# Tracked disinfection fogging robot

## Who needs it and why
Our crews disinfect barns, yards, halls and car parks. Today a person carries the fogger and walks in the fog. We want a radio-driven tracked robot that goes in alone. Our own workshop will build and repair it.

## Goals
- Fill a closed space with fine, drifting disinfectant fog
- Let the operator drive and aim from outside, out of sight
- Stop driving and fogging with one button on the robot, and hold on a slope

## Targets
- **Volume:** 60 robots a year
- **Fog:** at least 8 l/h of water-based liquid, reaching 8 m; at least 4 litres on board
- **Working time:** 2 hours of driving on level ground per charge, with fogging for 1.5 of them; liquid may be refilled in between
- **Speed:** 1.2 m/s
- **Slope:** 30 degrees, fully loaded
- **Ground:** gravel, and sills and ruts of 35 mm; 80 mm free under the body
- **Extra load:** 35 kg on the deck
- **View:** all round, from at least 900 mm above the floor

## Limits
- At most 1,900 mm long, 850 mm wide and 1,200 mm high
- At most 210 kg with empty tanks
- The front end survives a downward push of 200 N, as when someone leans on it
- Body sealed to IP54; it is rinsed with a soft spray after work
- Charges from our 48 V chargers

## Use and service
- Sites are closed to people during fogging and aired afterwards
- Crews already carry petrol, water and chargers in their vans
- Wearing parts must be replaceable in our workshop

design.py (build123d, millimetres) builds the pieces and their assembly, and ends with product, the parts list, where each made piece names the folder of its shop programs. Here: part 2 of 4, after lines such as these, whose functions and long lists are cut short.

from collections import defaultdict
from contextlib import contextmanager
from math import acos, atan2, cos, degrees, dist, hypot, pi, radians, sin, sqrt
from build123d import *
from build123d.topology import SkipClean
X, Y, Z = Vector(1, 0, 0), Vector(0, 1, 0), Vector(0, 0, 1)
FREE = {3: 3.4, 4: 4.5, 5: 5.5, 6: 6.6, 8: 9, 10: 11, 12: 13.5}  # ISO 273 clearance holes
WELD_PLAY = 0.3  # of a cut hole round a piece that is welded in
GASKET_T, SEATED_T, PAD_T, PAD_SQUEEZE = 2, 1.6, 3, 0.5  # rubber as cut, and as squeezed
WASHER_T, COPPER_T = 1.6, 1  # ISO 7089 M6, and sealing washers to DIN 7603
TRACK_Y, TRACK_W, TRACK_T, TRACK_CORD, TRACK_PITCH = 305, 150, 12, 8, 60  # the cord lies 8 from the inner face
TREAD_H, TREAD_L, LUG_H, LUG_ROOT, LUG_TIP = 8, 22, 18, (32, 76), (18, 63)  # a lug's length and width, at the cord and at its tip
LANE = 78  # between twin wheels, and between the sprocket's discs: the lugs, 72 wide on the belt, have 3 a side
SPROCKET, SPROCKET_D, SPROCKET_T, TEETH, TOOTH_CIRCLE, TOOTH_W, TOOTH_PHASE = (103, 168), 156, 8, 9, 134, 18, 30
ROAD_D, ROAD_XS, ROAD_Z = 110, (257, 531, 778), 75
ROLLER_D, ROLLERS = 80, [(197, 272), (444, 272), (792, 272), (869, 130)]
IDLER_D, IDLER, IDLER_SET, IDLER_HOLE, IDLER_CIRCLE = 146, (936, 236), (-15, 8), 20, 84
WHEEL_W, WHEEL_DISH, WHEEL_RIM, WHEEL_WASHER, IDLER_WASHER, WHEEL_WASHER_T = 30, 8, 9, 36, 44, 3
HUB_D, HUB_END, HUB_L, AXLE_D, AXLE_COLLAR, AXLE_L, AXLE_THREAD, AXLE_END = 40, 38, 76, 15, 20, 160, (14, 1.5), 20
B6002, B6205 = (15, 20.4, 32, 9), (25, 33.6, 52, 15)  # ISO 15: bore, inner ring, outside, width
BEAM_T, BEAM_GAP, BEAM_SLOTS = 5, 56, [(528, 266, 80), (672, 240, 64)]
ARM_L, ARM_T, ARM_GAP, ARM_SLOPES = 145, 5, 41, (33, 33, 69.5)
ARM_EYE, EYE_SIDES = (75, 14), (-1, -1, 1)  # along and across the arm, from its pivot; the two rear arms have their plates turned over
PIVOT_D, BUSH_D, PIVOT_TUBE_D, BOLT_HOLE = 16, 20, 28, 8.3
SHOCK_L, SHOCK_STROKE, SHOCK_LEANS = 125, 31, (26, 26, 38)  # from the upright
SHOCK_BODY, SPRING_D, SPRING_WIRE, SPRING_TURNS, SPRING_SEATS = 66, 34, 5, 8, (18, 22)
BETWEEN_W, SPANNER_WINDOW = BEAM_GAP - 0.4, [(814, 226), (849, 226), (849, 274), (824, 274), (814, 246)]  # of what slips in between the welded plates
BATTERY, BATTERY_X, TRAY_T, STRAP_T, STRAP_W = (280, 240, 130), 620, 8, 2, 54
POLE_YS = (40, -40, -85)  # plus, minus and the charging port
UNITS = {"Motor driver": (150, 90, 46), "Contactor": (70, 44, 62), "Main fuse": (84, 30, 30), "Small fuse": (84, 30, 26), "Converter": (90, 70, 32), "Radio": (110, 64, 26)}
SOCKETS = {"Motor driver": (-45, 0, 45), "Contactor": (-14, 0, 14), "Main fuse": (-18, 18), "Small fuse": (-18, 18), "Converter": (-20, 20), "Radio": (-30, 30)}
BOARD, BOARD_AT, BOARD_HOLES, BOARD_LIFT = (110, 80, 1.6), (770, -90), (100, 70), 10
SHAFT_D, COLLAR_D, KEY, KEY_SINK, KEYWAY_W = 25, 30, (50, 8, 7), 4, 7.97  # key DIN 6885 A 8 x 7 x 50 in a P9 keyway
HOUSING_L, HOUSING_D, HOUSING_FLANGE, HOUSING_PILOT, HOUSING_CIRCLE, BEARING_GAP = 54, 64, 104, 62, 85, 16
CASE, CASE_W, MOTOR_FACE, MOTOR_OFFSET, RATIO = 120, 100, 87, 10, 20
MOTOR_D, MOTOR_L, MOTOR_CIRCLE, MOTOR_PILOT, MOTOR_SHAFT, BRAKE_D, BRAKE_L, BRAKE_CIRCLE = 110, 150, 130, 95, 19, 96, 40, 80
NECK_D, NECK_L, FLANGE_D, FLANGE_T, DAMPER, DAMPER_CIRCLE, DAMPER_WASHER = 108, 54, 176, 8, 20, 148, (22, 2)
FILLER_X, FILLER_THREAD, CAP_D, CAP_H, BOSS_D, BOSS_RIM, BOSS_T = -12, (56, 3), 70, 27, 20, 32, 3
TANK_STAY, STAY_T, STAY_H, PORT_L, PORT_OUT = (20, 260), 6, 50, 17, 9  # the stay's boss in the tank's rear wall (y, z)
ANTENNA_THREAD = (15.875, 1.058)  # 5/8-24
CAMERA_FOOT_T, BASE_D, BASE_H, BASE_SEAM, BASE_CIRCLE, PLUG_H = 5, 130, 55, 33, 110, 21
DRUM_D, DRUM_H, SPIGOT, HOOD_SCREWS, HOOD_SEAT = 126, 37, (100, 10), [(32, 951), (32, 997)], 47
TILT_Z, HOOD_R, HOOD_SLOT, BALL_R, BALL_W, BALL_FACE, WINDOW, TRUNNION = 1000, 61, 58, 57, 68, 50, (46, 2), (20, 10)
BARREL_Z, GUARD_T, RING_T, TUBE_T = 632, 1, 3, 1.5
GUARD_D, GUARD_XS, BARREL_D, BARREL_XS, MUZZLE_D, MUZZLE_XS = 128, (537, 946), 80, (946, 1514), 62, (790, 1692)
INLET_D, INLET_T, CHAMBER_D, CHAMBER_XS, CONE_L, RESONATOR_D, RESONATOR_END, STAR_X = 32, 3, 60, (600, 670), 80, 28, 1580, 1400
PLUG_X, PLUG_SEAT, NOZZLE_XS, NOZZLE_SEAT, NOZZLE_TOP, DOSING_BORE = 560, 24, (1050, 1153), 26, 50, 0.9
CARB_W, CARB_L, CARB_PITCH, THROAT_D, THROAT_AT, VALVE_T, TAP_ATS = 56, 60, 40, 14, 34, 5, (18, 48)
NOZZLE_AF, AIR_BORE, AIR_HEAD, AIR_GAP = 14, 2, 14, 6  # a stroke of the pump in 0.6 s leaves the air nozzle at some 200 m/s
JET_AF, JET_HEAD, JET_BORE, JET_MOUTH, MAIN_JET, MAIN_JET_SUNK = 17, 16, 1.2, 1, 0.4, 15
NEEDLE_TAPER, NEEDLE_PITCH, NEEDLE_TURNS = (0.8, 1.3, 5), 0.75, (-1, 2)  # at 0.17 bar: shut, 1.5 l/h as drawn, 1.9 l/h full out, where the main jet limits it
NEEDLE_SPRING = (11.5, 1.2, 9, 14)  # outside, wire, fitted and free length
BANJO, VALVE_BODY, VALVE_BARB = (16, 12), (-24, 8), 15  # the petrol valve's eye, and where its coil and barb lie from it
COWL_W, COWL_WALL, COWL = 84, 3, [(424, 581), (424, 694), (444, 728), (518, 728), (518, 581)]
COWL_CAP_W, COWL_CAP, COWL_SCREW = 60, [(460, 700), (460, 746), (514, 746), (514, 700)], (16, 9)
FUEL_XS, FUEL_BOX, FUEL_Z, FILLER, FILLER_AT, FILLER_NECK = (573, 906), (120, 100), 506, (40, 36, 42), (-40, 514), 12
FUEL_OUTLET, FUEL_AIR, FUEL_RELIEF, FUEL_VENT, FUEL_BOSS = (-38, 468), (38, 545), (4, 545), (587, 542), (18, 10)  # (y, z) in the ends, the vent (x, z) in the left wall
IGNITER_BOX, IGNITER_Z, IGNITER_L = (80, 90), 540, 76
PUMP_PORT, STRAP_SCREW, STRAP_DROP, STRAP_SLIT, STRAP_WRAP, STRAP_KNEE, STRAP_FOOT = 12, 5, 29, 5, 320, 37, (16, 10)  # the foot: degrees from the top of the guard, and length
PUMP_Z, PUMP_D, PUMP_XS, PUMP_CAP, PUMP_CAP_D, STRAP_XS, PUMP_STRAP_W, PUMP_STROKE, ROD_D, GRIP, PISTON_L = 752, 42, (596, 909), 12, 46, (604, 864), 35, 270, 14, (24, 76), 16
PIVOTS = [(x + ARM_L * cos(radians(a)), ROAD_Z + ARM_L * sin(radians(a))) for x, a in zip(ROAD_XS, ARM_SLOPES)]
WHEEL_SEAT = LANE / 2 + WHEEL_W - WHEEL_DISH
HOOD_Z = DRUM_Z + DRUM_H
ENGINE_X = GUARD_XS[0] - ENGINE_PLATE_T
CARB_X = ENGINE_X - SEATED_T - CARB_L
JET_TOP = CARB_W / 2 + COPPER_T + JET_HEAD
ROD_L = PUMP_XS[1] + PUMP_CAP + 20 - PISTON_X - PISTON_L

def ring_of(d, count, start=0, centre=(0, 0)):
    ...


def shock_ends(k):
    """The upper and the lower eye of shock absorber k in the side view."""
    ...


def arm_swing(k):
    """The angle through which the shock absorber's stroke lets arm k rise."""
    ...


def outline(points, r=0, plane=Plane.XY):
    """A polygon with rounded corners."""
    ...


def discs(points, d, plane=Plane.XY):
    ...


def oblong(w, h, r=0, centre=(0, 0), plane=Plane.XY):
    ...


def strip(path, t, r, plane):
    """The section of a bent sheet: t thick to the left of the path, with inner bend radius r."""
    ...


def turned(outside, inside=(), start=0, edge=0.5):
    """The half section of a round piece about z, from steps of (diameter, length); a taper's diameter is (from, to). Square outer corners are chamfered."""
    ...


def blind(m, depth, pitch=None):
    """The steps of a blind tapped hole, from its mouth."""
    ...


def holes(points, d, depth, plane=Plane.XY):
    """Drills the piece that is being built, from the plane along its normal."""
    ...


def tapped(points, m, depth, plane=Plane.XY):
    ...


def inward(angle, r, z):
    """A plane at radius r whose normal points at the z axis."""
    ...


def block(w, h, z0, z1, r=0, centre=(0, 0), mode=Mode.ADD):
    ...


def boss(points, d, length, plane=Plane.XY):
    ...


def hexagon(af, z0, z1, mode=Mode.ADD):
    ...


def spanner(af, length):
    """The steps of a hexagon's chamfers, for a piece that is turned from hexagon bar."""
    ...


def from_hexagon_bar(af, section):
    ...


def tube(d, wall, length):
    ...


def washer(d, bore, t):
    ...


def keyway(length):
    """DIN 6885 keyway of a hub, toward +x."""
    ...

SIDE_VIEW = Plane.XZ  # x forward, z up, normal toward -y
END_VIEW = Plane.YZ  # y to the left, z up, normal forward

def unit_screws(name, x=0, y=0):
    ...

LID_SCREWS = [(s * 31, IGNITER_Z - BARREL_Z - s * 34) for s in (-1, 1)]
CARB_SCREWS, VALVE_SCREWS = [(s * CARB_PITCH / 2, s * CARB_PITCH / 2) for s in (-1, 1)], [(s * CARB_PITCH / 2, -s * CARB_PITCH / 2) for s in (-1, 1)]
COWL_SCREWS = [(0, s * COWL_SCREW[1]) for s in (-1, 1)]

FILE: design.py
def make_inlet_tube():
    with BuildPart() as inlet:
        tube(INLET_D, INLET_T, CHAMBER_XS[0] + RING_T - ENGINE_X)
        holes([(0, 0)], 18, 10, inward(90, INLET_D / 2, PLUG_X - ENGINE_X))
    return inlet.part


def make_plug_boss():
    with BuildPart() as seat:
        revolve(turned([(17.8, 4), (24, PLUG_SEAT - INLET_D / 2)], [(14, 4 + PLUG_SEAT - INLET_D / 2)], INLET_D / 2 - 4), Axis.Z)  # M14 x 1.25 to ISO 28741
    return seat.part


def make_chamber_head():
    with BuildPart() as head:
        washer(CHAMBER_D - 2 * TUBE_T - WELD_PLAY, INLET_D + WELD_PLAY, RING_T)
    return head.part


def make_chamber():
    """The engine is a wearing part, cooled by the draught in its jacket and changed as one."""
    with BuildPart() as chamber:
        tube(CHAMBER_D, TUBE_T, CHAMBER_XS[1] - CHAMBER_XS[0])
    return chamber.part


def make_chamber_cone():
    with BuildPart() as cone:
        revolve(turned([(CHAMBER_D, 12), ((CHAMBER_D, RESONATOR_D), CONE_L - 16), (RESONATOR_D, 4)],
                       [(CHAMBER_D - 2 * TUBE_T, 12), ((CHAMBER_D - 2 * TUBE_T, RESONATOR_D - 2 * TUBE_T), CONE_L - 16), (RESONATOR_D - 2 * TUBE_T, 4)], edge=0), Axis.Z)
    return cone.part


def make_resonator():
    start = CHAMBER_XS[1] + CONE_L
    with BuildPart() as pipe:
        tube(RESONATOR_D, TUBE_T, RESONATOR_END - start)
        for x in NOZZLE_XS:
            holes([(0, 0)], 12, 6, inward(90, RESONATOR_D / 2, x - start))
    return pipe.part


def make_resonator_star():
    """Centres the resonator in the jacket, and lets it grow with heat."""
    with BuildPart() as star:
        washer(MUZZLE_D - 2 * TUBE_T - 0.6, RESONATOR_D + WELD_PLAY, RING_T)
        holes(ring_of(76, 3, 90), 40, RING_T)
    return star.part


def make_nozzle_boss():
    with BuildPart() as seat:
        revolve(turned([(11.8, 2.5), (16, NOZZLE_SEAT - RESONATOR_D / 2)], [(8, 2.5 + NOZZLE_SEAT - RESONATOR_D / 2)], RESONATOR_D / 2 - 2.5), Axis.Z)
    return seat.part


def make_dosing_nozzle():
    head = NOZZLE_TOP - NOZZLE_SEAT - COPPER_T
    return from_hexagon_bar(NOZZLE_AF, turned([(6, 5), (8, 10), (6.4, 3), *spanner(NOZZLE_AF, head)], [(DOSING_BORE, 5), (3, head), *blind(8, 10, 1)[::-1]], NOZZLE_SEAT - 17, 0.3))


def make_carburettor_body():
    """Square, so that jet, needle, sensor and elbow seat on flat faces."""
    flat = CARB_W / 2
    with BuildPart() as body:
        block(CARB_W, CARB_W, 0, CARB_L)
        revolve(turned([(40, 10), ((40, THROAT_D), 18), (THROAT_D, 12), ((THROAT_D, INLET_D - 2 * INLET_T), 20)], edge=0), Axis.Z, mode=Mode.SUBTRACT)
        holes(CARB_SCREWS, FREE[6], CARB_L)
        holes(CARB_SCREWS, 11, 7)
        tapped(VALVE_SCREWS, 6, 13)
        holes([(0, 0)], 10, flat - 3, inward(180, flat, THROAT_AT))  # M10 x 1 for the jet
        holes([(0, 0)], 8, flat - 3, inward(0, flat, THROAT_AT))  # M8 x 0.75 for the needle
        for z in TAP_ATS:  # M10 x 1 for the pulse sensor and for tank pressure
            holes([(0, 0)], 10, flat - 3, inward(90, flat, z))
        tapped(COWL_SCREWS, 4, 7.5, inward(0, flat, COWL_SCREW[0]))
    return body.part


def make_carburettor_gasket():
    with BuildPart() as gasket:
        block(CARB_W, CARB_W, 0, GASKET_T, 2)
        holes([(0, 0)], INLET_D - 2 * INLET_T, GASKET_T)
        holes(CARB_SCREWS, FREE[6], GASKET_T)
    return gasket.part


def make_valve_plate():
    with BuildPart() as plate:
        block(CARB_W, CARB_W, 0, VALVE_T, 2)
        holes([(0, 0)], BOLT_HOLE, VALVE_T)
        holes(ring_of(24, 6, 30), 7, VALVE_T)
        holes(VALVE_SCREWS, FREE[6], VALVE_T)
    return plate.part


def make_diaphragm():
    with BuildPart() as diaphragm:
        washer(34, BOLT_HOLE, 0.5)
    return diaphragm.part


def make_diaphragm_support():
    """Its cone limits the diaphragm's lift to 1.5."""
    with BuildPart() as support:
        revolve(turned([((12, 32), 1.5), (32, 4.5)], [(8, 6)], edge=0), Axis.Z)
    return support.part


def make_air_nozzle():
    """Holds the air valve together, and blows the starting air over the jet's mouth and on to the plug. z = 0 is the carburettor's rear face."""
    reach, port = THROAT_AT - AIR_GAP, blind(8, 9, 1)
    return from_hexagon_bar(NOZZLE_AF, turned([*spanner(NOZZLE_AF, AIR_HEAD), (8, VALVE_T + 9), (6, reach - 13), ((6, 3.5), 4)],
                                              [*port, (3.5, AIR_HEAD + VALVE_T + reach - 18), (AIR_BORE, 6)], -VALVE_T - AIR_HEAD, 0.3))


def make_fuel_jet():
    """z = 0 is the throat's axis. The main jet screws into the floor of its port."""
    stem, port = JET_TOP - JET_HEAD - JET_MOUTH, [(8, 10), (7, MAIN_JET_SUNK - 10), *blind(5, 6.5)]
    return from_hexagon_bar(JET_AF, turned([((3, 6), 5), (6, stem - 18), (10, 10), (8.4, 3), *spanner(JET_AF, JET_HEAD)],
                                           [(JET_BORE, 6), (3, stem + JET_HEAD - 6 - sum(step[1] for step in port)), *port[::-1]], JET_MOUTH, 0.3))


def make_fuel_needle():
    """z = 0 is the throat's axis. Its slender point lies in the jet's mouth, and shuts it one turn further in."""
    point, root, length = NEEDLE_TAPER
    tip = -JET_MOUTH - length * (JET_BORE - point) / (root - point) - NEEDLE_TURNS[0] * NEEDLE_PITCH
    with BuildPart() as needle:
        revolve(turned([((point, root), length), ((root, 4), 7 - length - tip), ((4, 8), 4), (8, CARB_W / 2 + NEEDLE_SPRING[2] - 11), (18, 9)], start=tip, edge=0.3), Axis.Z)
    return needle.part


def make_needle_spring():
    """Presses between body and knob, so that the needle stays set."""
    outer, wire, fitted, _ = NEEDLE_SPRING
    with BuildPart() as spring:
        tube(outer, wire, fitted)
    return spring.part


COWL_VIEW = Plane((0, 0, 0), x_dir=Z, z_dir=-X)


def cowl_form(points, width, wall):
    with BuildPart() as form:
        with BuildSketch(COWL_VIEW):
            add(outline([(x - COWL[0][0], z - BARREL_Z) for x, z in points], 8))
            if wall:
                offset(amount=-wall)
        extrude(amount=width / 2 - wall, both=True)
        ends = form.faces().sort_by(Axis.X)
        fillet(ends[0].edges() + ends[-1].edges(), 6 - wall)
    return form.part


def make_carburettor_cowl():
    """z = 0 is its rear wall. Air comes in from below and by the windows, which are open downward: the cowl lifts off, and bares the air valve."""
    screws, half = inward(0, COWL_W / 2, CARB_X + COWL_SCREW[0] - COWL[0][0]), COWL_W / 2
    with BuildPart() as cowl:
        for wall, mode in ((0, Mode.ADD), (COWL_WALL, Mode.SUBTRACT)):
            add([cowl_form(COWL, COWL_W, wall), cowl_form(COWL_CAP, COWL_CAP_W, wall)], mode=mode)
        extrude(oblong(200, 20, 0, (50, COWL[0][1] - BARREL_Z - 1), COWL_VIEW), half, both=True, mode=Mode.SUBTRACT)
        extrude(oblong(30, 140, 4, (98, 14), COWL_VIEW), half, both=True, mode=Mode.SUBTRACT)
        extrude(oblong(90, 120, 10, (67, -3), COWL_VIEW), half, dir=-X, mode=Mode.SUBTRACT)
        extrude(oblong(90, 120, 10, (115, -3), COWL_VIEW), half, dir=X, mode=Mode.SUBTRACT)  # for the needle and a hose
        boss(COWL_SCREWS, 12, half - CARB_W / 2, screws)
        holes(COWL_SCREWS, FREE[4], half - CARB_W / 2, screws)
    return cowl.part


def make_igniter_box():
    with BuildPart() as box:
        block(*IGNITER_BOX, 0, IGNITER_L - STRAP_T, 4)
        block(IGNITER_BOX[0] - 2 * TUBE_T, IGNITER_BOX[1] - 2 * TUBE_T, 0, IGNITER_L, 4 - TUBE_T, mode=Mode.SUBTRACT)
    return box.part


def make_igniter_lid():
    with BuildPart() as lid:
        block(*IGNITER_BOX, 0, STRAP_T, 4, (0, IGNITER_Z - BARREL_Z))
        holes(LID_SCREWS, FREE[4], STRAP_T)
    return lid.part


def make_igniter_sleeve():
    with BuildPart() as sleeve:
        tube(8, TUBE_T, IGNITER_L - STRAP_T)
    return sleeve.part


def make_petrol_tank():
    """Holds 3 litres up to the filler's mouth. Vent and relief valve lie above that, at opposite ends, so that one is clear of the petrol on any slope."""
    with BuildPart() as tank:
        block(*FUEL_BOX, 0, FUEL_XS[1] - FUEL_XS[0], 5)
        block(FUEL_BOX[0] - 2 * TUBE_T, FUEL_BOX[1] - 2 * TUBE_T, 0, FUEL_XS[1] - FUEL_XS[0], 5 - TUBE_T, mode=Mode.SUBTRACT)
        holes([(FUEL_VENT[1] - FUEL_Z, FUEL_VENT[0] - FUEL_XS[0])], 10, TUBE_T, END_VIEW.offset(FUEL_BOX[0] / 2 - TUBE_T))
    return tank.part


def tank_end(*ports):
    with BuildPart() as end:
        block(*FUEL_BOX, 0, RING_T, 5)
        for (y, z), d in ports:
            holes([(y, z - FUEL_Z)], d, RING_T)
    return end.part


def make_rear_tank_end():
    return tank_end((FUEL_OUTLET, 10))


def make_front_tank_end():
    return tank_end((FILLER_AT, 16), (FUEL_AIR, 10), (FUEL_RELIEF, 10))


def make_petrol_boss():
    with BuildPart() as seat:
        revolve(turned([FUEL_BOSS], [(10, FUEL_BOSS[1])]), Axis.Z)  # M10 x 1
    return seat.part


def make_filler_block():
    """z = 0 lies on the tank's end; the cap screws in from +y."""
    depth, w, h = FILLER
    with BuildPart() as filler:
        block(w, h, 0, depth)
        top = Plane((0, h / 2, depth / 2), X, -Y)
        holes([(0, 0)], 24, FILLER_NECK + 4, top)  # M24 x 1.5
        holes([(0, 0)], 22.5, 30, top)
        with Locations(top.offset(30)):
            Cone(22.5 / 2, 0, 6.75, align=(Align.CENTER, Align.CENTER, Align.MIN), mode=Mode.SUBTRACT)  # the drill's point
        holes([(0, 0)], 16, depth / 2)
    return filler.part


def make_filler_seal():
    with BuildPart() as seal:
        washer(32, 24.2, GASKET_T)
    return seal.part


def make_filler_cap():
    with BuildPart() as cap:
        revolve(turned([(24, FILLER_NECK - 3), (21.6, 3), (32, 24)], start=-FILLER_NECK), Axis.Z)
    return cap.part


def make_pump_barrel():
    length = PUMP_XS[1] - PUMP_XS[0]
    with BuildPart() as barrel:
        tube(PUMP_D, TUBE_T, length)
        holes([(0, 0)], FREE[4], 3, inward(0, PUMP_D / 2, length - PUMP_CAP / 2))
    return barrel.part


def make_pump_strap():
    """A slit collar that a screw through its waist draws shut; below the waist its legs spread to feet on the guard."""
    r, waist = PUMP_D / 2, STRAP_SLIT / 2
    end, (tilt, foot) = radians(180 - STRAP_WRAP / 2), (radians(STRAP_FOOT[0]), STRAP_FOOT[1])
    sole = Vector(sin(tilt), cos(tilt)) * GUARD_D / 2 - Y * (PUMP_Z - BARREL_Z)
    heel, toe = (sole + Vector(cos(tilt), -sin(tilt)) * s * foot / 2 for s in (-1, 1))
    leg = [(r * sin(end), -r * cos(end)), (waist, (waist * sin(end) - r) / cos(end)), (waist, -STRAP_KNEE), (heel.X, heel.Y), (toe.X, toe.Y)]
    with BuildPart() as strap:
        with BuildSketch():
            with BuildLine():
                arcs = [CenterArc((0, 0), radius, 90 - STRAP_WRAP / 2, STRAP_WRAP) for radius in (r, r + TUBE_T)]
                for u in (0, 1):
                    Line(arcs[0] @ u, arcs[1] @ u)
            make_face()
            for s in (-1, 1):
                add(strip([(s * x, y) for x, y in leg][::s], TUBE_T, TUBE_T, Plane.XY))
        extrude(amount=PUMP_STRAP_W, dir=Z)
        holes([(-STRAP_DROP, PUMP_STRAP_W / 2)], FREE[STRAP_SCREW], 2 * PUMP_D, END_VIEW.offset(-PUMP_D))
    return strap.part


def make_pump_end():
    with BuildPart() as end:
        revolve(turned([(PUMP_CAP_D, PUMP_CAP), (PUMP_D - 2 * TUBE_T - 0.2, 3)]), Axis.Z)
        holes([(0, 0)], 8, PUMP_CAP + 3)  # M8 for the inlet valve
        tapped([(0, 0)], 6, 8.5, inward(0, PUMP_CAP_D / 2, PUMP_CAP / 2))  # for the outlet valve
        holes([(PUMP_PORT, 0)], 4, PUMP_CAP / 2 + 3, Plane.XY.offset(PUMP_CAP / 2))
    return end.part


def make_pump_guide():
    bore = PUMP_D - 2 * TUBE_T - 0.2
    with BuildPart() as guide:
        revolve(turned([(bore, PUMP_CAP), (PUMP_CAP_D, PUMP_CAP)], [(ROD_D + 0.2, 2 * PUMP_CAP)]), Axis.Z)
        holes([(0, -13)], 3, 2 * PUMP_CAP)
        tapped([(0, 0)], 4, 8, inward(0, bore / 2, PUMP_CAP / 2))
    return guide.part


def make_pump_piston():
    d = PUMP_D - 2 * TUBE_T - 0.4
    with BuildPart() as piston:
        revolve(turned([(d, 6), (33.8, 4), (d, 6)], [(FREE[5], PISTON_L)]), Axis.Z)
    return piston.part


def make_pump_rod():
    with BuildPart() as rod:
        boss([(0, 0)], ROD_D, ROD_L)
        tapped([(0, 0)], 5, 12)
        tapped([(0, 0)], 5, 12, Plane((0, 0, ROD_L), X, -Z))
    return rod.part


def make_pump_grip():
    with BuildPart() as grip:
        revolve(turned([GRIP], [(ROD_D + 0.1, 20), (FREE[5], 16), (10, GRIP[1] - 36)], edge=1.5), Axis.Z)
    return grip.part


# ---------------------------------------------------------------- standard parts
HEADS = {"ISO4762": {3: (5.5, 3), 4: (7, 4), 5: (8.5, 5), 6: (10, 6), 8: (13, 8)}, "ISO7380": {3: (5.7, 1.65), 4: (7.6, 2.2), 5: (9.5, 2.75), 6: (10.5, 3.3), 8: (14, 4.4)},
         "ISO4017": {6: (10, 4), 8: (13, 5.3), 10: (16, 6.4), 12: (18, 7.5)}, "TAPPING": {2.9: (5.5, 2.4)}}
NUTS = {"UNEF": {ANTENNA_THREAD[0]: (20, 4, 4)}, "ISO7040": {5: (8, 4.7, 6.2), 6: (10, 5.2, 7), 8: (13, 6.8, 9.2), 10: (16, 8.4, 11.4)}, "ISO4035": {10: (16, 5, 5)}}


def make_screw(kind, m, length):
    with BuildPart() as screw:
        boss([(0, 0)], m, length, Plane.XY.offset(-length))
        d, h = HEADS[kind][m]
        if kind == "ISO4017":
            hexagon(d, 0, h)
        else:
            revolve(turned([(d, h)] if kind == "ISO4762" else [(d, 0.3 * h), ((d, 0.55 * d), 0.7 * h)], edge=0.3), Axis.Z)
            hexagon(m * (0.75 if kind == "ISO4762" else 0.5), h - 0.45 * m, h, Mode.SUBTRACT)
    return screw.part


def make_nut(kind, m):
    af, body, high = NUTS[kind][m]
    with BuildPart() as nut:
        hexagon(af, 0, body)
        boss([(0, 0)], af - 1, high)
        holes([(0, 0)], m, high)
    return nut.part


def make_ring(bearing, inner):
    bore, split, outside, width = bearing
    with BuildPart() as ring:
        revolve(turned([(split, width)], [(bore, width)], edge=0) if inner else turned([(outside, width)], [(split + 0.2, width)], edge=0.3), Axis.Z)
    return ring.part


def make_o_ring(bore, cord):
    with BuildPart() as ring:
        Torus((bore + cord) / 2, cord / 2)
    return ring.part


def make_round(outside, inside=(), start=0, edge=0.5):
    """A bought part that is round all over."""
    with BuildPart() as part:
        revolve(turned(outside, inside, start, edge), Axis.Z)
    return part.part


def make_axle_nut():
    with BuildPart() as nut:
        revolve(turned([(30, 1.5), ((30, 21), 2), (20, 10.5)]), Axis.Z)
        hexagon(21, 0, 11)
        holes([(0, 0)], AXLE_THREAD[0], 14)
    return nut.part


def make_key():
    with BuildPart() as key:
        with BuildSketch():
            SlotOverall(KEY[0], KEY[1])
        extrude(amount=KEY[2])
    return key.part


def make_gland():
    with BuildPart() as gland:
        revolve(turned([(16, 8), (15.2, 5.5), (21.2, 14.5), ((21.2, 15.2), 5)], start=-8, edge=0), Axis.Z)
        hexagon(19, 0, 3.5)
        holes([(0, 0)], 9, 33, Plane.XY.offset(-8))
    return gland.part


def make_board_post():
    with BuildPart() as post:
        hexagon(5.5, 0, BOARD_LIFT)
        boss([(0, 0)], 3, 5, Plane.XY.offset(-5))
        holes([(0, 0)], 3, 7, Plane.XY.offset(BOARD_LIFT - 7))
    return post.part


def make_elbow(m=10, stem=7, body=(13, 20), tee=False):
    """A swivelling hose barb that leaves toward +x; a tee has a second one toward -x."""
    with BuildPart() as elbow:
        revolve(turned([(m, stem), body], start=-stem), Axis.Z)
        high, reach = body[1] / 2 + 4, body[0] / 2 + 13.5
        barb = END_VIEW.shift_origin((0, 0, high)).offset(-reach * tee)
        boss([(0, 0)], 6, reach * (1 + tee), barb)
        holes([(0, 0)], 3, reach * (1 + tee), barb)
        holes([(0, 0)], 3.5, high + 2 + stem, Plane.XY.offset(-stem))
    return elbow.part


# ---------------------------------------------------------------- bought units
def track_path(lift):
    """The line that runs round all wheels, lift outside their rims, in the plane z = 0."""
    wheels = [((ROAD_XS[0], ROAD_Z), ROAD_D), ((ROAD_XS[2], ROAD_Z), ROAD_D), (ROLLERS[3], ROLLER_D), (IDLER, IDLER_D), (ROLLERS[2], ROLLER_D), (ROLLERS[0], ROLLER_D), (SPROCKET, SPROCKET_D)]
    normals = [atan2(b[1] - a[1], b[0] - a[0]) - acos((da - db) / 2 / dist(a, b)) for (a, da), (b, db) in zip(wheels, wheels[1:] + wheels[:1])]
    rim = lambda k, angle: Vector(wheels[k][0]) + Vector(cos(angle), sin(angle)) * (wheels[k][1] / 2 + lift)
    edges = []
    for k in range(-1, len(wheels) - 1):
        a, b = normals[k - 1], normals[k]
        edges += [Edge.make_three_point_arc(rim(k, a), rim(k, a + (b - a) % (2 * pi) / 2), rim(k, b)), Edge.make_line(rim(k, b), rim(k + 1, b))]
    return edges


def track_spot(edges, run):
    """A plane on the cord line, run along it from the sprocket; its y points into the loop."""
    run %= sum(edge.length for edge in edges)
    for edge in edges:
        if run <= edge.length:
            return Plane(edge @ (run / edge.length), edge % (run / edge.length), Z)
        run -= edge.length


def make_track():
    cord = track_path(TRACK_CORD)
    length = sum(edge.length for edge in cord)
    count = round(length / TRACK_PITCH)
    start = cord[0] @ 0 - Vector(SPROCKET)
    first = radians((TOOTH_PHASE + 180 / TEETH - degrees(atan2(start.Y, start.X))) % (360 / TEETH)) * start.length
    runs = [first + k * length / count for k in range(count)]
    bar = [(-TREAD_L / 2 - 2, 0), (2 - TREAD_L / 2, -2 * TREAD_H), (TREAD_L / 2 - 2, -2 * TREAD_H), (TREAD_L / 2 + 2, 0)]
    with BuildPart() as lug:  # its sloping sides lead it in between the wheels
        loft([oblong(*LUG_ROOT, plane=Plane.XZ), oblong(*LUG_TIP, plane=Plane.XZ.offset(-TRACK_CORD - LUG_H))], ruled=True)
    with BuildPart() as track:
        extrude(Face(Wire(track_path(TRACK_T)), [Wire(track_path(0))]), TRACK_W / 2, both=True)
        add([track_spot(cord, run).location * lug.part for run in runs])
        for s in (-1, 1):  # two rows of tread bars, half a pitch apart
            bars = [outline(bar, plane=track_spot(cord, run + s * length / count / 4).offset(s * TRACK_W / 2)) for run in runs]
            extrude([face for sketch in bars for face in sketch.faces()], TRACK_W / 2 + 12, dir=-s * Z)
        extrude(Face(Wire(track_path(TRACK_T + TREAD_H))), TRACK_W, both=True, mode=Mode.INTERSECT)
    return track.part


def shock_eye(z, width):
    eye = Plane((0, 0, z), Y, X).offset(-width / 2)
    boss([(0, 0)], 18, width, eye)
    holes([(0, 0)], 8.2, width, eye)


def make_shock_body():
    """z runs from its upper eye to the lower one. The piston's stroke sets the arm's stops."""
    with BuildPart() as body:
        revolve(turned([(14, SPRING_SEATS[0] - 11), (SPRING_D + 2, 5), (21, SHOCK_BODY - SPRING_SEATS[0])], [(0, 16), (16, SHOCK_BODY - 26), (8.2, 4)], 6), Axis.Z)
        shock_eye(0, BETWEEN_W)
    return body.part


def make_shock_rod():
    seat = SHOCK_L - SPRING_SEATS[1]
    with BuildPart() as rod:
        revolve(turned([(15.9, 6), (8, 4 + SHOCK_STROKE), (18, seat - SHOCK_BODY - SHOCK_STROKE), (SPRING_D + 2, 4), (14, SPRING_SEATS[1] - 10)], start=SHOCK_BODY - 10), Axis.Z)
        shock_eye(SHOCK_L, ARM_GAP - 0.3)
    return rod.part


def make_shock_spring():
    length = SHOCK_L - sum(SPRING_SEATS)
    pitch = length / SPRING_TURNS
    turn = Edge.make_helix(pitch, pitch, (SPRING_D - SPRING_WIRE) / 2)
    with BuildPart() as spring:
        for k in range(SPRING_TURNS):
            path = Pos(0, 0, k * pitch) * turn
            sweep(discs([(0, 0)], SPRING_WIRE, Plane(path @ 0, z_dir=path % 0)), path, is_frenet=True)
        block(2 * SPRING_D, 2 * SPRING_D, 0, length, mode=Mode.INTERSECT)  # ground ends
    return spring.part


INPUT = END_VIEW.shift_origin((0, 0, -MOTOR_OFFSET))  # the reducer's input axis


def make_reducer_case():
    half = CASE_W / 2
    with BuildPart() as case:
        block(CASE, CASE, -half, half, 34)
        boss([(0, 0)], 76, MOTOR_FACE - CASE / 2, INPUT.offset(CASE / 2))
        extrude(oblong(MOTOR_D, MOTOR_D, 8, plane=INPUT.offset(MOTOR_FACE)), -14)
        holes([(0, 0)], 104, 62, Plane.XY.offset(-32))
        holes([(0, 0)], B6205[1] - 0.4, CASE_W, Plane.XY.offset(-half))
        holes([(0, 0)], 44, 1, Plane.XY.offset(half - 1))
        holes([(0, 0)], 32.2, MOTOR_FACE, INPUT)
        holes([(0, 0)], MOTOR_PILOT + 0.05, 3.5, INPUT.offset(MOTOR_FACE - 3.5))
        holes([(0, 0)], 42.2, 12.2, INPUT.offset(MOTOR_FACE - 18.1))
        holes(ring_of(HOUSING_CIRCLE, 4, 45), 8, 18, Plane.XY.offset(half - 18))
        holes(ring_of(MOTOR_CIRCLE, 4, 45), 8, 14, INPUT.offset(MOTOR_FACE - 14))
    return case.part


def make_reducer_output():
    d = B6205[1] - 0.6
    with BuildPart() as output:
        revolve(turned([(d, CASE_W / 2 + 13), (98, 18.9), (d, CASE_W / 2 - 29.9)], [(SHAFT_D, CASE_W + 2)], -CASE_W / 2 - 2), Axis.Z)
        keyway(CASE_W)
    return output.part


def make_reducer_input():
    """z = 0 is the motor's face."""
    with BuildPart() as pinion:
        revolve(turned([(40, 16), (32, 23), (42, 12), (32, 5)], [(0, 20), (MOTOR_SHAFT, 36)], -57), Axis.Z)
        block(12, 6, -37, 0, centre=(6, 0), mode=Mode.SUBTRACT)
    return pinion.part


def make_motor_stator():
    with BuildPart() as stator:
        revolve(turned([(MOTOR_D, MOTOR_L)], [(MOTOR_SHAFT + 0.2, 20), (62, MOTOR_L - 40), (14.2, 20)], edge=2), Axis.Z)
        extrude(oblong(MOTOR_D + 0.4, MOTOR_D + 0.4, 8), 10)
        holes([(0, 0)], MOTOR_SHAFT + 0.2, 10)
        revolve(turned([(MOTOR_PILOT, 3)], [(50, 3)], -3, 0), Axis.Z)
        block(44, 20, MOTOR_L - 70, MOTOR_L - 20, 3, (0, MOTOR_D / 2 + 4))  # socket for phases and Hall sensors
        holes(ring_of(MOTOR_CIRCLE, 4, 45), FREE[8], 10)
        holes(ring_of(BRAKE_CIRCLE, 3, 30), 5, 14, Plane.XY.offset(MOTOR_L - 14))
    return stator.part


def make_motor_rotor():
    with BuildPart() as rotor:
        revolve(turned([(MOTOR_SHAFT, 55.1), (60, MOTOR_L - 40.2), (14, 45.1)], start=-35), Axis.Z)
        block(11.8, 6, -32, -4, centre=(5.9, 0))
        block(4, 14, MOTOR_L + 2, MOTOR_L + 30, centre=(7.5, 0), mode=Mode.SUBTRACT)  # flat for the brake's disc
    return rotor.part


def make_brake_body():
    with BuildPart() as brake:
        revolve(turned([(BRAKE_D, BRAKE_L)], [(20, 6), (68, 8), (20, 16), (0, 10)], edge=1), Axis.Z)
        holes(ring_of(BRAKE_CIRCLE, 3, 30), FREE[5], BRAKE_L)
    return brake.part


def make_brake_disc():
    with BuildPart() as disc:
        washer(66, 14, 7.8)
        block(4, 12, 0, 7.8, centre=(7.5, 0))
    return disc.part


def make_battery():
    with BuildPart() as battery:
        block(*BATTERY[:2], 0, BATTERY[2], 6)
        fillet(battery.edges().group_by(Axis.Z)[-1], 4)
        boss([(y, BATTERY[2] - 50) for y in POLE_YS], 22, 8, END_VIEW.offset(-BATTERY[0] / 2 - 8))
    return battery.part


def make_unit(name):
    """A boxed unit on a flange, with its keyed sockets on top."""
    length, width, high = UNITS[name]
    with BuildPart() as unit:
        block(length, width, 0, 3, 3)
        block(length - 24, width, 0, high - 6, 3)
        for x in SOCKETS[name]:
            block(12, 18, high - 6, high, 1, (x, 0))
        for y in range(16, width // 2 - 2, 7):  # cooling fins
            for s in (-1, 1):
                block(length - 32, 2, high - 6, high - 1, centre=(0, s * y))
        holes(unit_screws(name), FREE[4], 3)
    return unit.part


def make_panel_part(face):
    return make_round([(20, 25), (22, 18), *face], start=-43, edge=1)


def make_liquid_valve():
    with BuildPart() as valve:
        block(56, 26, 0, 3, 3)
        block(30, 36, 0, 22, 3)
        boss([(0, 0)], 28, 46)
        boss([(0, 12)], 7, 64, SIDE_VIEW.offset(-32))
        holes([(s * 22, 0) for s in (-1, 1)], FREE[4], 3)
    return valve.part


def make_drain_cock():
    """Turned one way it feeds the hose; the other way it empties the tank through the spout."""
    with BuildPart() as cock:
        add(make_elbow(10, PORT_L - 1, (16, 20)))
        spout = SIDE_VIEW.shift_origin((0, 0, 14)).offset(-22)
        boss([(0, 0)], 9, 16, spout)
        holes([(0, 0)], 6, 22, spout)
        boss([(0, 0)], 7, 24)
        holes([(0, 0)], 3.5, 16)
        block(26, 7, 23, 28, 3, (-7, 0))
    return cock.part


def make_fuel_valve():
    """It hangs on a banjo eye, so that only the screw is turned."""
    (d, width), (drop, out) = BANJO, VALVE_BODY
    with BuildPart() as valve:
        boss([(0, 0)], d, width)
        block(12, -drop, 0, width, centre=(0, drop / 2))
        boss([(drop, out)], 28, 76, END_VIEW.offset(-52))
        boss([(VALVE_BARB, out)], 6, 24, SIDE_VIEW.offset(-drop))
        revolve(turned([(8.1, 3), (11, width - 6), (8.1, 3)], edge=0), Axis.Z, mode=Mode.SUBTRACT)
    return valve.part


def make_banjo_screw():
    with BuildPart() as screw:
        revolve(turned([(8, 22)], [(4, 17), (0, 5)], -22), Axis.Z)
        hexagon(12, 0, 5)
        holes([(0, -COPPER_T - BANJO[1] / 2)], 2.5, 10, END_VIEW.offset(-5))
    return screw.part


def make_main_jet():
    with BuildPart() as jet:
        revolve(turned([(5, 5), (6, 4)], [(MAIN_JET, 2), (2.5, 7)], -5, 0.3), Axis.Z)
        block(7, 1, 2.8, 4, mode=Mode.SUBTRACT)
    return jet.part


def make_hexagon_fitting(m, stem, af, body):
    with BuildPart() as fitting:
        revolve(turned([(m, stem), (af - 1, 7), *body], start=-stem, edge=0.8), Axis.Z)
        hexagon(af, 0, 7)
    return fitting.part


def make_vent_valve():
    with BuildPart() as valve:
        add(make_elbow(10, 7, (16, 20)))
        hexagon(17, 0, 6)
        revolve(turned([(24, 26)], start=19, edge=1), Axis.Z)
    return valve.part


def make_relief_valve():
    with BuildPart() as valve:
        add(make_elbow(10, 7, (16, 20)))
        hexagon(17, 0, 6)
        boss([(0, 0)], 8, 8, Plane.XY.offset(20))  # its bleed button
    return valve.part


def make_liquid_tap():
    with BuildPart() as tap:
        revolve(turned([(8, 8), (15, 24), (8, 4), (13, 5)], start=-8, edge=1), Axis.Z)
        hexagon(16, 0, 7)
        barb = END_VIEW.shift_origin((0, 0, 14))
        boss([(0, 0)], 6, 20, barb)
        holes([(0, 0)], 3, 20, barb)
        holes([(0, 0)], 3.5, 24, Plane.XY.offset(-8))
    return tap.part


def make_spark_plug():
    with BuildPart() as plug:
        revolve(turned([(3, 3), (14, 12), (19, 8), (16, 10), (12, 46), (5, 8)], start=-15), Axis.Z)
        hexagon(20.8, 8, 16)
    return plug.part


def make_igniter():
    with BuildPart() as coil:
        block(60, 14, 0, 2, 3)
        block(36, 40, 0, 36, 4, (0, 12))
        holes([(s * 24, 0) for s in (-1, 1)], FREE[4], 2)
    return coil.part


def make_camera_base():
    with BuildPart() as base:
        revolve(turned([(BASE_D, BASE_SEAM - 0.5), (BASE_D - 1.2, 1), (BASE_D, BASE_H - BASE_SEAM - 3.5), ((BASE_D, DRUM_D - 2), 3)], [(0, BASE_H - SPIGOT[1]), (SPIGOT[0] + 0.2, SPIGOT[1])]), Axis.Z)
        holes(ring_of(BASE_CIRCLE, 4), 5, 12)
        holes([(0, 0)], 12, 12, inward(180, BASE_D / 2, PLUG_H))  # M12 x 1 socket to IEC 61076-2-101
    return base.part


def make_pan_drum():
    with BuildPart() as drum:
        revolve(turned([(SPIGOT[0], SPIGOT[1] + 0.9), (DRUM_D, DRUM_H)], start=-SPIGOT[1] - 0.9, edge=0.8), Axis.Z)
    return drum.part


def ball_form(play):
    with BuildPart() as form:
        Sphere(BALL_R + play, rotation=(90, 0, 180))
        Box(3 * BALL_R, BALL_W + 2 * play, 3 * BALL_R, mode=Mode.INTERSECT)
        extrude(discs([(0, 0)], TRUNNION[0] + play / 5, SIDE_VIEW), BALL_W / 2 + TRUNNION[1] + play / 10, both=True)
    return form.part


def make_camera_hood():
    """z = 0 is the tilt axis. The slot lets the lens look from 30 degrees down to straight up."""
    rim = HOOD_Z - TILT_Z
    with BuildPart() as hood:
        with BuildSketch(Plane.XZ):
            with BuildLine():
                Polyline((0, HOOD_R), (0, rim), (DRUM_D / 2, rim), (HOOD_R, 0))
                RadiusArc((HOOD_R, 0), (0, HOOD_R), -HOOD_R)
            make_face()
        revolve(axis=Axis.Z)
        add(ball_form(1), mode=Mode.SUBTRACT)
        extrude(oblong(HOOD_SLOT, 150, 24, (0, rim + 81), END_VIEW), DRUM_D, dir=X, mode=Mode.SUBTRACT)
        block(60, HOOD_SLOT - 0.4, 20, HOOD_R + 1, 24, (5, 0), Mode.SUBTRACT)
        for s in (-1, 1):
            for x, z in HOOD_SCREWS:
                seat = Plane((x, s * HOOD_SEAT, z - TILT_Z), X, s * Y)
                holes([(0, 0)], 7, 15, seat)
                holes([(0, 0)], 3, 10, seat.offset(-10))
    return hood.part


def make_camera_ball():
    with BuildPart() as ball:
        add(ball_form(0))
        split(bisect_by=END_VIEW.offset(BALL_FACE), keep=Keep.BOTTOM)
        holes([(0, 0)], *WINDOW, END_VIEW.offset(BALL_FACE - WINDOW[1]))
    return ball.part


def thread(d, pitch, a, b, male=True):
    as_point = lambda p: [0, 0, p] if isinstance(p, (int, float)) else list(p)
    return {"male": male, "d": d, "pitch": pitch, "from": as_point(a), "to": as_point(b)}


def sold(name, grams, finish, material, *threads):
    return {"bought": name, "grams": grams, "finish": finish, "material": material, **({"threads": list(threads)} if threads else {})}


def made(material, finish, *threads, **more):
    return {"material": material, "finish": finish, **({"threads": list(threads)} if threads else {}), **more}


STEEL, STAINLESS, SHAFT_STEEL, ALLOY, SHEET_ALLOY, BRASS = "mild steel S235", "stainless steel 304", "steel C45", "aluminium 6061-T6", "aluminium 5052-H32", "brass C360"
BLACK, ANODISED, GREY, GOLD, BLUE, ZINC = "black paint", "#1b1b1e anodised aluminium", "#a9a3ad paint", "#d9a860 paint", "#1c3fc4 paint", "zinc steel"
REDUCER, MOTOR = "right-angle hypoid reducer 20:1, 160 N m, hollow output 25", "brushless motor 48 V 1 kW 3000 rpm 3.2 N m with Hall sensors"
BRAKE, SHOCK = "spring-applied brake 12 V 15 W 8 N m", "coil-over shock absorber 125 mm, stroke 31, 35 N/mm, preload 480 N"
CAMERA = "vehicle pan-tilt zoom camera IP66 12 V 15 W, worm-driven actuators with home sensors: endless pan 0.5 N m, tilt 0.3 N m"
PANEL_THREAD = thread(22, 1, 0, -18)

PIECES = {
    **{name: made(STAINLESS, BLACK) for name in ("Hull side", "Drive doubler", "Beam doubler", "Belly", "Top frame", "Ledge", "Bearer", "Battery tray", "Fuse pad")},
    **{name: made(STEEL, BLACK) for name in ("Battery strap", "Beam plate", "Standoff", "Wheel hub", "Arm hub", "Arm plate", "Pivot tube", "Shaft washer",
                                             "Antenna bracket", "Pedestal base", "Pedestal post", "Pedestal web", "Cradle", "Saddle", "Clamp half")},
    **{name: made(SHAFT_STEEL, ZINC) for name in ("Drive shaft", "Pivot pin", "Bearing spacer", "Tension block", "Wheel sleeve")},
    **{name: made("PA6", "black plastic") for name in ("Road wheel", "Roller", "Idler")},
    **{name: made("rubber EPDM", "black rubber") for name in ("Deck gasket", "Panel gasket", "Battery pad", "Bearer pad", "Cap seal")},
    **{name: made("rubber FKM", "black rubber") for name in ("Carburettor gasket", "Filler seal", "Diaphragm")},
    **{name: made(STAINLESS, "stainless steel") for name in ("Switch panel", "Muzzle tube", "Chamber jacket", "Bulkhead", "Barrel ring", "Guard ring", "Engine plate", "Inlet tube", "Plug boss", "Chamber head", "Chamber",
                                                             "Chamber cone", "Resonator", "Resonator star", "Valve plate", "Pump rod", "Igniter sleeve")},
    **{name: made(STAINLESS, "#ecd0ac gold") for name in ("Chamber guard", "Barrel guard", "Guard lug", "Pump strap")},
    **{name: made(STAINLESS, GOLD) for name in ("Petrol tank", "Rear tank end", "Front tank end", "Tank lug", "Petrol boss", "Igniter box", "Igniter lid")},
    **{name: made(ALLOY, ANODISED) for name in ("Bearing housing", "Idler slide", "Sprocket")},
    **{name: made(SHEET_ALLOY, BLACK) for name in ("Inner sprocket disc", "Outer sprocket disc", "Deck", "Load stop", "Plinth", "Tower foot", "Tower shell", "Tower dome", "Tower flange", "Tank stay")},
    **{name: made("HDPE", "white plastic") for name in ("Tank", "Tank foot", "Tank port")},
    **{name: made("acetal (POM)", "black plastic") for name in ("Pump piston", "Pump grip")},

    "Idler hub": made(STEEL, "blackened steel"),
    "Shelf": made(SHEET_ALLOY, "aluminium"),
    "Pump guide": made(BRASS, "brass"),
    "Tower neck": made(ALLOY, BLACK),
    "Camera foot": made(SHEET_ALLOY, BLACK),
    "Control board": made("FR4", "green plastic"),
    "Tank neck": made("HDPE", "white plastic", thread(*FILLER_THREAD, 26, 9)),
    "Tank cap": made("HDPE", "#f4620e plastic", thread(*FILLER_THREAD, 0, 18, False)),
    "Name plate": made(SHEET_ALLOY, "#e01820 paint"),
    **{name: made(STAINLESS, "#f2bd2a paint") for name in ("Pump barrel", "Pump end")},
    "Carburettor cowl": made("PA12", "#1c3fc4 paint"),
    "Carburettor body": made(ALLOY, "aluminium", thread(10, 1, (-CARB_W / 2, 0, THROAT_AT), (-12, 0, THROAT_AT), False), thread(8, NEEDLE_PITCH, (CARB_W / 2, 0, THROAT_AT), (8, 0, THROAT_AT), False)),
    "Diaphragm support": made(ALLOY, "aluminium", thread(8, 1.25, 0, 6, False)),
    "Air nozzle": made(BRASS, "brass", thread(8, 1.25, 9, -1)),
    "Fuel jet": made(BRASS, "brass", thread(10, 1, JET_TOP - JET_HEAD - 13, JET_TOP - JET_HEAD - 3)),
    "Fuel needle": made(BRASS, "brass", thread(8, NEEDLE_PITCH, 11, CARB_W / 2 + NEEDLE_SPRING[2] - 2)),
    "Needle spring": made(STAINLESS, "stainless steel"),
    "Nozzle boss": made(STAINLESS, "stainless steel", thread(8, 1.25, NOZZLE_SEAT, 12, False)),
    "Dosing nozzle": made("stainless steel 303", "stainless steel", thread(8, 1.25, NOZZLE_SEAT - 12, NOZZLE_SEAT - 2)),
    "Filler block": made(STAINLESS, BLACK, thread(24, 1.5, (0, FILLER[2] / 2, FILLER[0] / 2), (0, FILLER[2] / 2 - FILLER_NECK - 4, FILLER[0] / 2), False)),
    "Filler cap": made("acetal (POM)", "#b01826 plastic", thread(24, 1.5, -FILLER_NECK, -3)),
    "Axle": made(SHAFT_STEEL, ZINC, *[thread(*AXLE_THREAD, s * AXLE_L / 2, s * (AXLE_L / 2 - AXLE_END + 2.5)) for s in (-1, 1)]),
    "Track": sold("rubber track 150 x 60 x 38 with aramid cord and lugs 72 wide", 7400, "black rubber", "rubber NR"),
    "Shock body": sold(SHOCK, 190, BLACK, "steel"),
    "Shock rod": sold(SHOCK, 110, "blackened steel", "steel"),
    "Shock spring": sold(SHOCK, 120, ZINC, "spring steel"),
    "Axle nut": sold("flange lock nut DIN 6927 M14 x 1.5", 28, ZINC, "steel", thread(*AXLE_THREAD, 0, 14, False)),
    "Wheel washer": sold("large washer 15 x 36 x 3", 20, ZINC, "steel"),
    "Idler washer": sold("large washer DIN 9021 15 x 44 x 3", 32, ZINC, "steel"),
    "Clinch nut": sold("blind self-clinching nut M8, serrated", 10, "stainless steel", STAINLESS, thread(8, 1.25, -2, 15, False)),
    "Pivot bush": sold("flanged sintered bronze bush 16 x 20 x 16, flange 24 x 2", 16, "bronze", "sintered bronze"),
    "Key": sold("parallel key DIN 6885 A 8 x 7 x 50", 21, "steel", "steel"),
    "Shaft seal": sold("lip seal DIN 3760 30 x 52 x 7", 14, "black rubber", "rubber NBR"),
    "Reducer case": sold(REDUCER, 2600, "grey paint", "aluminium", *[thread(8, 1.25, (*p, CASE_W / 2), (*p, CASE_W / 2 - 18), False) for p in ring_of(HOUSING_CIRCLE, 4, 45)],
                         *[thread(8, 1.25, (MOTOR_FACE, u, v - MOTOR_OFFSET), (MOTOR_FACE - 14, u, v - MOTOR_OFFSET), False) for u, v in ring_of(MOTOR_CIRCLE, 4, 45)]),
    "Reducer output": sold(REDUCER, 1200, "steel", "steel"),
    "Reducer input": sold(REDUCER, 300, "steel", "steel"),
    "Motor stator": sold(MOTOR, 3400, BLACK, "aluminium", *[thread(5, 0.8, (*p, MOTOR_L), (*p, MOTOR_L - 14), False) for p in ring_of(BRAKE_CIRCLE, 3, 30)]),
    "Motor rotor": sold(MOTOR, 1500, "steel", "steel"),
    "Brake body": sold(BRAKE, 1000, ZINC, "steel"),
    "Brake disc": sold(BRAKE, 80, "steel", "steel"),
    "Battery": sold("lithium battery pack 48 V 30 Ah 100 A, 150 A for 10 s, with protection board and thermistor", 12500, "#2a5db0 plastic", "ABS V0"),
    "Motor driver": sold("brushless motor driver 48 V 30 A, 60 A peak, CAN", 750, "aluminium", "aluminium"),
    "Contactor": sold("contactor 48 V 150 A, coil 12 V", 380, "black plastic", "PBT-GF30 V0"),
    "Main fuse": sold("fuse 58 V 125 A in a covered holder", 90, "#b01826 plastic", "PBT-GF30 V0"),
    "Small fuse": sold("fuse 58 V 5 A in a covered holder", 60, "black plastic", "PBT-GF30 V0"),
    "Converter": sold("DC converter 48 V to 12 V 10 A, current limited", 320, "aluminium", "aluminium"),
    "Radio": sold("video and data radio 12 V 6 W", 210, "grey paint", "aluminium"),
    "Board post": sold("hexagon spacer M3 x 10, male and female", 2, "brass", "brass", thread(3, 0.5, 0, -5), thread(3, 0.5, BOARD_LIFT, 3, False)),
    "Stop button": sold("emergency stop button 22 mm 24 V 6 A IP65", 60, "#d01818 plastic", "PC V0", PANEL_THREAD),
    "Main switch": sold("battery switch 22 mm 48 V 150 A IP65", 110, "black plastic", "PA6-GF30 V0", PANEL_THREAD),
    "Charge gauge": sold("battery gauge 22 mm 48 V IP65", 30, "black plastic", "PC V0", PANEL_THREAD),
    "Charge socket": sold("charging socket 22 mm 60 V 10 A with cap IP65", 45, "black plastic", "PA6-GF30 V0", PANEL_THREAD),
    "Panel nut": sold("panel nut M22 x 1", 4, "black plastic", "PA6", thread(22, 1, 0, 6, False)),
    "Breather": sold("membrane breather M12 x 1 IP67", 3, "black plastic", "PA6", thread(12, 1, 0, -8)),
    "Gland": {"bought": "GLAND M16", "finish": "chrome"},
    "Antenna base": sold("whip antenna 670 mm on an N-type base", 110, "chrome", "brass", thread(*ANTENNA_THREAD, 0, -16)),
    "Antenna nut": sold("bulkhead nut 5/8-24 with tooth washer", 6, "chrome", "brass", thread(*ANTENNA_THREAD, 0, 4, False)),
    "Antenna": sold("whip antenna 670 mm on an N-type base", 80, "black plastic", "steel"),
    "Damper": sold("rubber bobbin 20 x 20 M6", 16, "black rubber", "rubber NR", thread(6, 1, 0, -10), thread(6, 1, DAMPER, DAMPER - 9, False)),
    "Damper washer": sold("large washer DIN 440 6.6 x 22 x 2", 5, ZINC, "steel"),
    "Elbow": sold("swivel elbow hose barb M8 x 1, bore 3", 16, "chrome", "brass", thread(8, 1, 0, -7)),
    "Check elbow": sold("swivel elbow hose barb M10 x 1 with check valve toward the hose, opens at 0.02 bar, FKM", 20, "chrome", "brass", thread(10, 1, 0, -7)),
    "Inward check elbow": sold("swivel elbow hose barb M10 x 1 with check valve toward the thread, opens at 0.02 bar, FKM", 20, "chrome", "brass", thread(10, 1, 0, -7)),
    "Drain cock": sold("three-way cock M10 x 16 with sieve, hose barb and drain spout, FKM", 22, "#c4cdf0 plastic", "PP", thread(10, 1.5, 0, 1 - PORT_L)),
    "Pressure valve": sold("relief valve 0.2 bar with hose barb, M10 x 16, FKM", 35, "#c4cdf0 plastic", "PP", thread(10, 1.5, 0, 1 - PORT_L)),
    "Pump outlet valve": sold("swivel tee hose barb M6 with check valve in its stem", 18, "black plastic", "brass", thread(6, 1, 0, -6)),
    "Pump inlet valve": sold("air check valve M8", 8, "black plastic", "brass", thread(8, 1.25, 0, -8)),
    "Liquid valve": sold("solenoid valve 12 V 5 W, normally shut, FKM", 160, "black plastic", "PP"),
    "Fuel valve": sold("petrol solenoid valve 12 V 4 W with banjo eye, normally shut", 120, "#14305e paint", "brass"),
    "Banjo screw": sold("banjo screw DIN 7643 M8 x 1", 10, ZINC, "steel", thread(8, 1, -12, -22)),
    "Main jet": sold("main jet M5, bore 0.4", 1, "brass", "brass", thread(5, 0.8, 0, -5)),
    **{f"Copper washer {d}": sold(f"sealing washer DIN 7603 A {d} x {d + 4} x 1", 0.6, "copper", "copper") for d in (8, 10)},
    "Petrol filter": sold("in-line petrol filter for 6 mm hose", 8, "#4a68d0 plastic", "PA6"),
    "Vent valve": sold("petrol tank vent solenoid valve 12 V 3 W M10 x 1, normally open, with roll-over float and swivel hose barb, FKM", 90, "black plastic", "brass", thread(10, 1, 0, -7)),
    "Relief valve": sold("petrol relief valve 0.3 bar M10 x 1 with bleed button and swivel hose barb, FKM", 35, "blackened steel", "brass", thread(10, 1, 0, -7)),
    "Pulse sensor": sold("pressure sensor M10 x 1, -1 to 1 bar, 1 kHz, 5 V, 150 C", 40, "stainless steel", STAINLESS, thread(10, 1, 0, -7)),
    "Washer M6": {"bought": "ISO7089 M6", "finish": ZINC},
    "Liquid tap": sold("mini ball tap M8 x 1 with hose barb, PTFE seats, 250 C", 30, BLUE, "stainless steel 316", thread(8, 1, 0, -8)),
    "Blanking cap": sold("blanking plug M8 x 1", 10, BLUE, "aluminium", thread(8, 1, 0, -8)),
    "Spark plug": sold("spark plug M14 x 1.25 with projected electrodes", 45, "#5a9ac8 plastic", "steel", thread(14, 1.25, 0, -12)),
    "Plug cap": sold("spark plug cap", 12, "black rubber", "silicone"),
    "Igniter": sold("ignition module 12 V 1 A 15 kV", 140, "black plastic", "PBT-GF30 V0"),
    "Grommet": sold("cable grommet for a 16 mm hole", 2, "black rubber", "rubber EPDM"),
    "Camera base": sold(CAMERA, 800, GREY, "aluminium", *[thread(5, 0.8, (*p, 0), (*p, 12), False) for p in ring_of(BASE_CIRCLE, 4)]),
    "Pan drum": sold(CAMERA, 450, GREY, "aluminium"),
    "Camera hood": sold(CAMERA, 400, GREY, "aluminium", *[thread(3, 0.5, (x, s * HOOD_SEAT, z - TILT_Z), (x, s * (HOOD_SEAT - 10), z - TILT_Z), False) for x, z in HOOD_SCREWS for s in (-1, 1)]),
    "Camera ball": sold(CAMERA, 520, GREY, "aluminium"),
    "Window": sold(CAMERA, 8, "#14141c plastic", "glass"),
    "Camera socket": sold(CAMERA, 22, "chrome", "brass", thread(12, 1, 24, 34)),
    "Camera plug": sold("moulded plug M12, 8 poles, 12 V 2 A", 24, "black plastic", "TPU", thread(12, 1, 0, 10, False)),
    "Piston ring": {"bought": "ORING 34x3"},
    **{f"{use} bearing {ring} ring": {"bought": f"BEARING {size}"} for use, size in (("Wheel", 6002), ("Shaft", 6205)) for ring in ("inner", "outer")},
}
for piece, entry in PIECES.items():
    if "bought" not in entry:
        entry["folder"] = piece.lower().replace(" ", "_")


# ---------------------------------------------------------------- where each copy sits, what holds it, and how it gets there
CHASSIS = "chassis"
places, bodies = defaultdict(list), defaultdict(list, {CHASSIS: []})
joins, joints, stops, loops, couples, springs, drives, cables, order = ([] for _ in range(9))
benches = [order]
SCREW_NAMES = {"ISO4762": "Cap screw", "ISO7380": "Button screw", "ISO4017": "Bolt", "TAPPING": "Tapping screw", "ISO7040": "Lock nut", "ISO4035": "Thin nut"}


def at(x, y, z, up=Z, along=None):
    return Plane((x, y, z), along or (X if abs(up.X) < 0.9 else Y), up).location


def axis_of(place):
    return Plane(place).z_dir


def numbers(vector):
    return [round(v, 4) for v in vector]


def flipped(place):
    return place * Rot(180, 0, 0)


def step(names, way, travel, **how):
    benches[-1].append({"put": names, **({"from": numbers(way), "travel": travel} if way else {}), **how})


def put(piece, where, way=None, travel=0, body=CHASSIS, along_with=False, **how):
    """Adds one copy, or a list of them, as the next step; along_with adds them to the step before."""
    names = []
    for place in where if isinstance(where, list) else [where]:
        places[piece].append(place)
        names.append(f"{piece}-{len(places[piece])}")
    bodies[body] += names
    benches[-1][-1]["put"].extend(names) if along_with else step(list(names), way, travel, **how)
    return names if isinstance(where, list) else names[0]


def screw_in(kind, m, length, where, body=CHASSIS, black=False, then=None):
    piece = f"{'Black ' + SCREW_NAMES[kind].lower() if black else SCREW_NAMES[kind]} M{m}" + f"x{length}" * bool(length)
    PIECES[piece] = {"bought": f"{kind} {'M' * (kind != 'TAPPING')}{m}" + f"x{length}" * bool(length), "finish": "blackened steel" if black else ZINC}
    if then:  # it comes round a corner
        return put(piece, where, body=body, path=[numbers(axis_of(where[0]) * (length + 35)), numbers(then)])
    return put(piece, where, axis_of(where[0] if isinstance(where, list) else where), (length or 20) + 3, body)


def on(place, points, z=0):
    return [place * Pos(*point, z) for point in points]


@contextmanager
def group(name, way=None, travel=0, **how):
    benches.append([])
    yield
    steps = benches.pop()
    benches[-1].append({"group": name, "steps": steps})
    step(["@" + name], way, travel, **how)


def join(how, first, *others):
    joins.extend([first, other, how] for other in others)


def clinch_nuts(plate, points, underside):
    join("press", plate, *put("Clinch nut", [at(*point, underside, -Z) for point in points], -Z, 10))


def joint(name, kind, parent, point, axis, **more):
    """Each joint moves the body of its own name."""
    joints.append({"name": name, "type": kind, "on": parent, "moves": name, "at": numbers(point), "axis": numbers(axis), **more})
    return name


def bearing(use, place, way, travel, fixed, turning):
    return put(f"{use} bearing outer ring", place, way, travel, fixed), put(f"{use} bearing inner ring", place, body=turning, along_with=True)


def plate_at(s, y, t):
    """For a piece drawn in the side view that lies from y to y + t on side s."""
    return at(0, y + t if s > 0 else -y, 0, -Y)


def twin_wheel(name, piece, place, carrier):
    """Two wheels clamped on a live axle, which runs in two bearings in the hub."""
    joint(name, "hinge", carrier, place.position, Y)
    up, width = axis_of(place), B6002[3]
    _, inner = bearing("Wheel", place * Pos(0, 0, -HUB_L / 2), -up, 15, carrier, name)
    axle = put("Axle", place, up, AXLE_L, name)
    _, inner2 = bearing("Wheel", place * Pos(0, 0, HUB_L / 2 - width), up, 60, carrier, name)
    join("press", axle, inner, inner2)
    for k, end in enumerate((place, flipped(place))):
        out = axis_of(end)
        with group(f"{name}, half {k + 1}", out, 50):
            wheel = put(piece, end * Pos(0, 0, LANE / 2), body=name)
            join("press", wheel, put("Wheel sleeve", end, -out, 25, name))
        put("Idler washer" if piece == "Idler" else "Wheel washer", end * Pos(0, 0, WHEEL_SEAT), out, 25, name)
        put("Axle nut", end * Pos(0, 0, WHEEL_SEAT + WHEEL_WASHER_T), out, 25, name)
    return name, wheel


def swing_arm(side, s, k):
    name = f"{side} arm {k + 1}"
    frame = at(PIVOTS[k][0], s * TRACK_Y, PIVOTS[k][1], -Y) * Rot(0, 0, 180 + ARM_SLOPES[k])
    top, eye = (Vector(x, s * TRACK_Y, z) for x, z in shock_ends(k))
    flank = lambda t: frame * Pos(0, 0, t * (ARM_GAP + ARM_T) / 2) * Rot(90 - 90 * EYE_SIDES[k], 0, 0) * Pos(0, 0, -ARM_T / 2)
    way = (eye - top).normalized()
    shock = at(*top, way, Y)
    joint(name, "hinge", CHASSIS, frame.position, Y, range=[0, arm_swing(k)])
    damper = joint(f"{side} shock {k + 1}", "hinge", CHASSIS, top, Y, range=[-12, 12])
    piston = joint(f"{side} shock rod {k + 1}", "slide", damper, top + way * SHOCK_BODY, -way, range=[0, SHOCK_STROKE])
    loops.append({"between": [piston, name], "at": numbers(eye), "axis": numbers(Y)})
    with group(name, -Z, 200):
        first = put("Arm plate", flank(-1), body=name)
        pivot, housing = put("Pivot tube", frame, -Y, 40, name), put("Arm hub", frame * Pos(ARM_L, 0), -Y, 40, name)
        second = put("Arm plate", flank(1), -Y, 30, name)
        for plate in (first, second):  # MIG fillets
            join("weld", plate, pivot, housing)
        for end in (frame, flipped(frame)):
            join("press", pivot, put("Pivot bush", end * Pos(0, 0, ARM_GAP / 2 + ARM_T), axis_of(end), 25, name))
        put("Pivot pin", frame, -Y, BEAM_GAP + 5)
        body = put("Shock body", shock, -way, 90, damper)
        rod = put("Shock rod", shock, body=piston, along_with=True)
        coil = put("Shock spring", shock * Pos(0, 0, SPRING_SEATS[0]), body=damper, along_with=True)
        screw_in("ISO4017", 8, 65, at(*(eye + s * Y * (ARM_GAP / 2 + ARM_T)), s * Y), name)
        screw_in("ISO7040", 8, 0, at(*(eye - s * Y * (ARM_GAP / 2 + ARM_T)), -s * Y), name)
        wheel = twin_wheel(f"{side} road wheel {k + 1}", "Road wheel", frame * Pos(ARM_L, 0), name)
    springs.append({"copy": coil, "from": [damper, numbers(top + way * SPRING_SEATS[0])], "to": [piston, numbers(eye - way * SPRING_SEATS[1])]})
    stops.extend({"joint": name, "at": end, "between": [rod, body]} for end in (0, arm_swing(k)))
    outside = BEAM_GAP / 2 + BEAM_T
    for kind, point, black in (("ISO4762", frame.position, k < 2), ("ISO4017", top, False)):
        screw_in(kind, 8, 80, at(*(point + s * Y * outside), s * Y), black=black)
        screw_in("ISO7040", 8, 0, at(*(point - s * Y * outside), -s * Y))
    return wheel
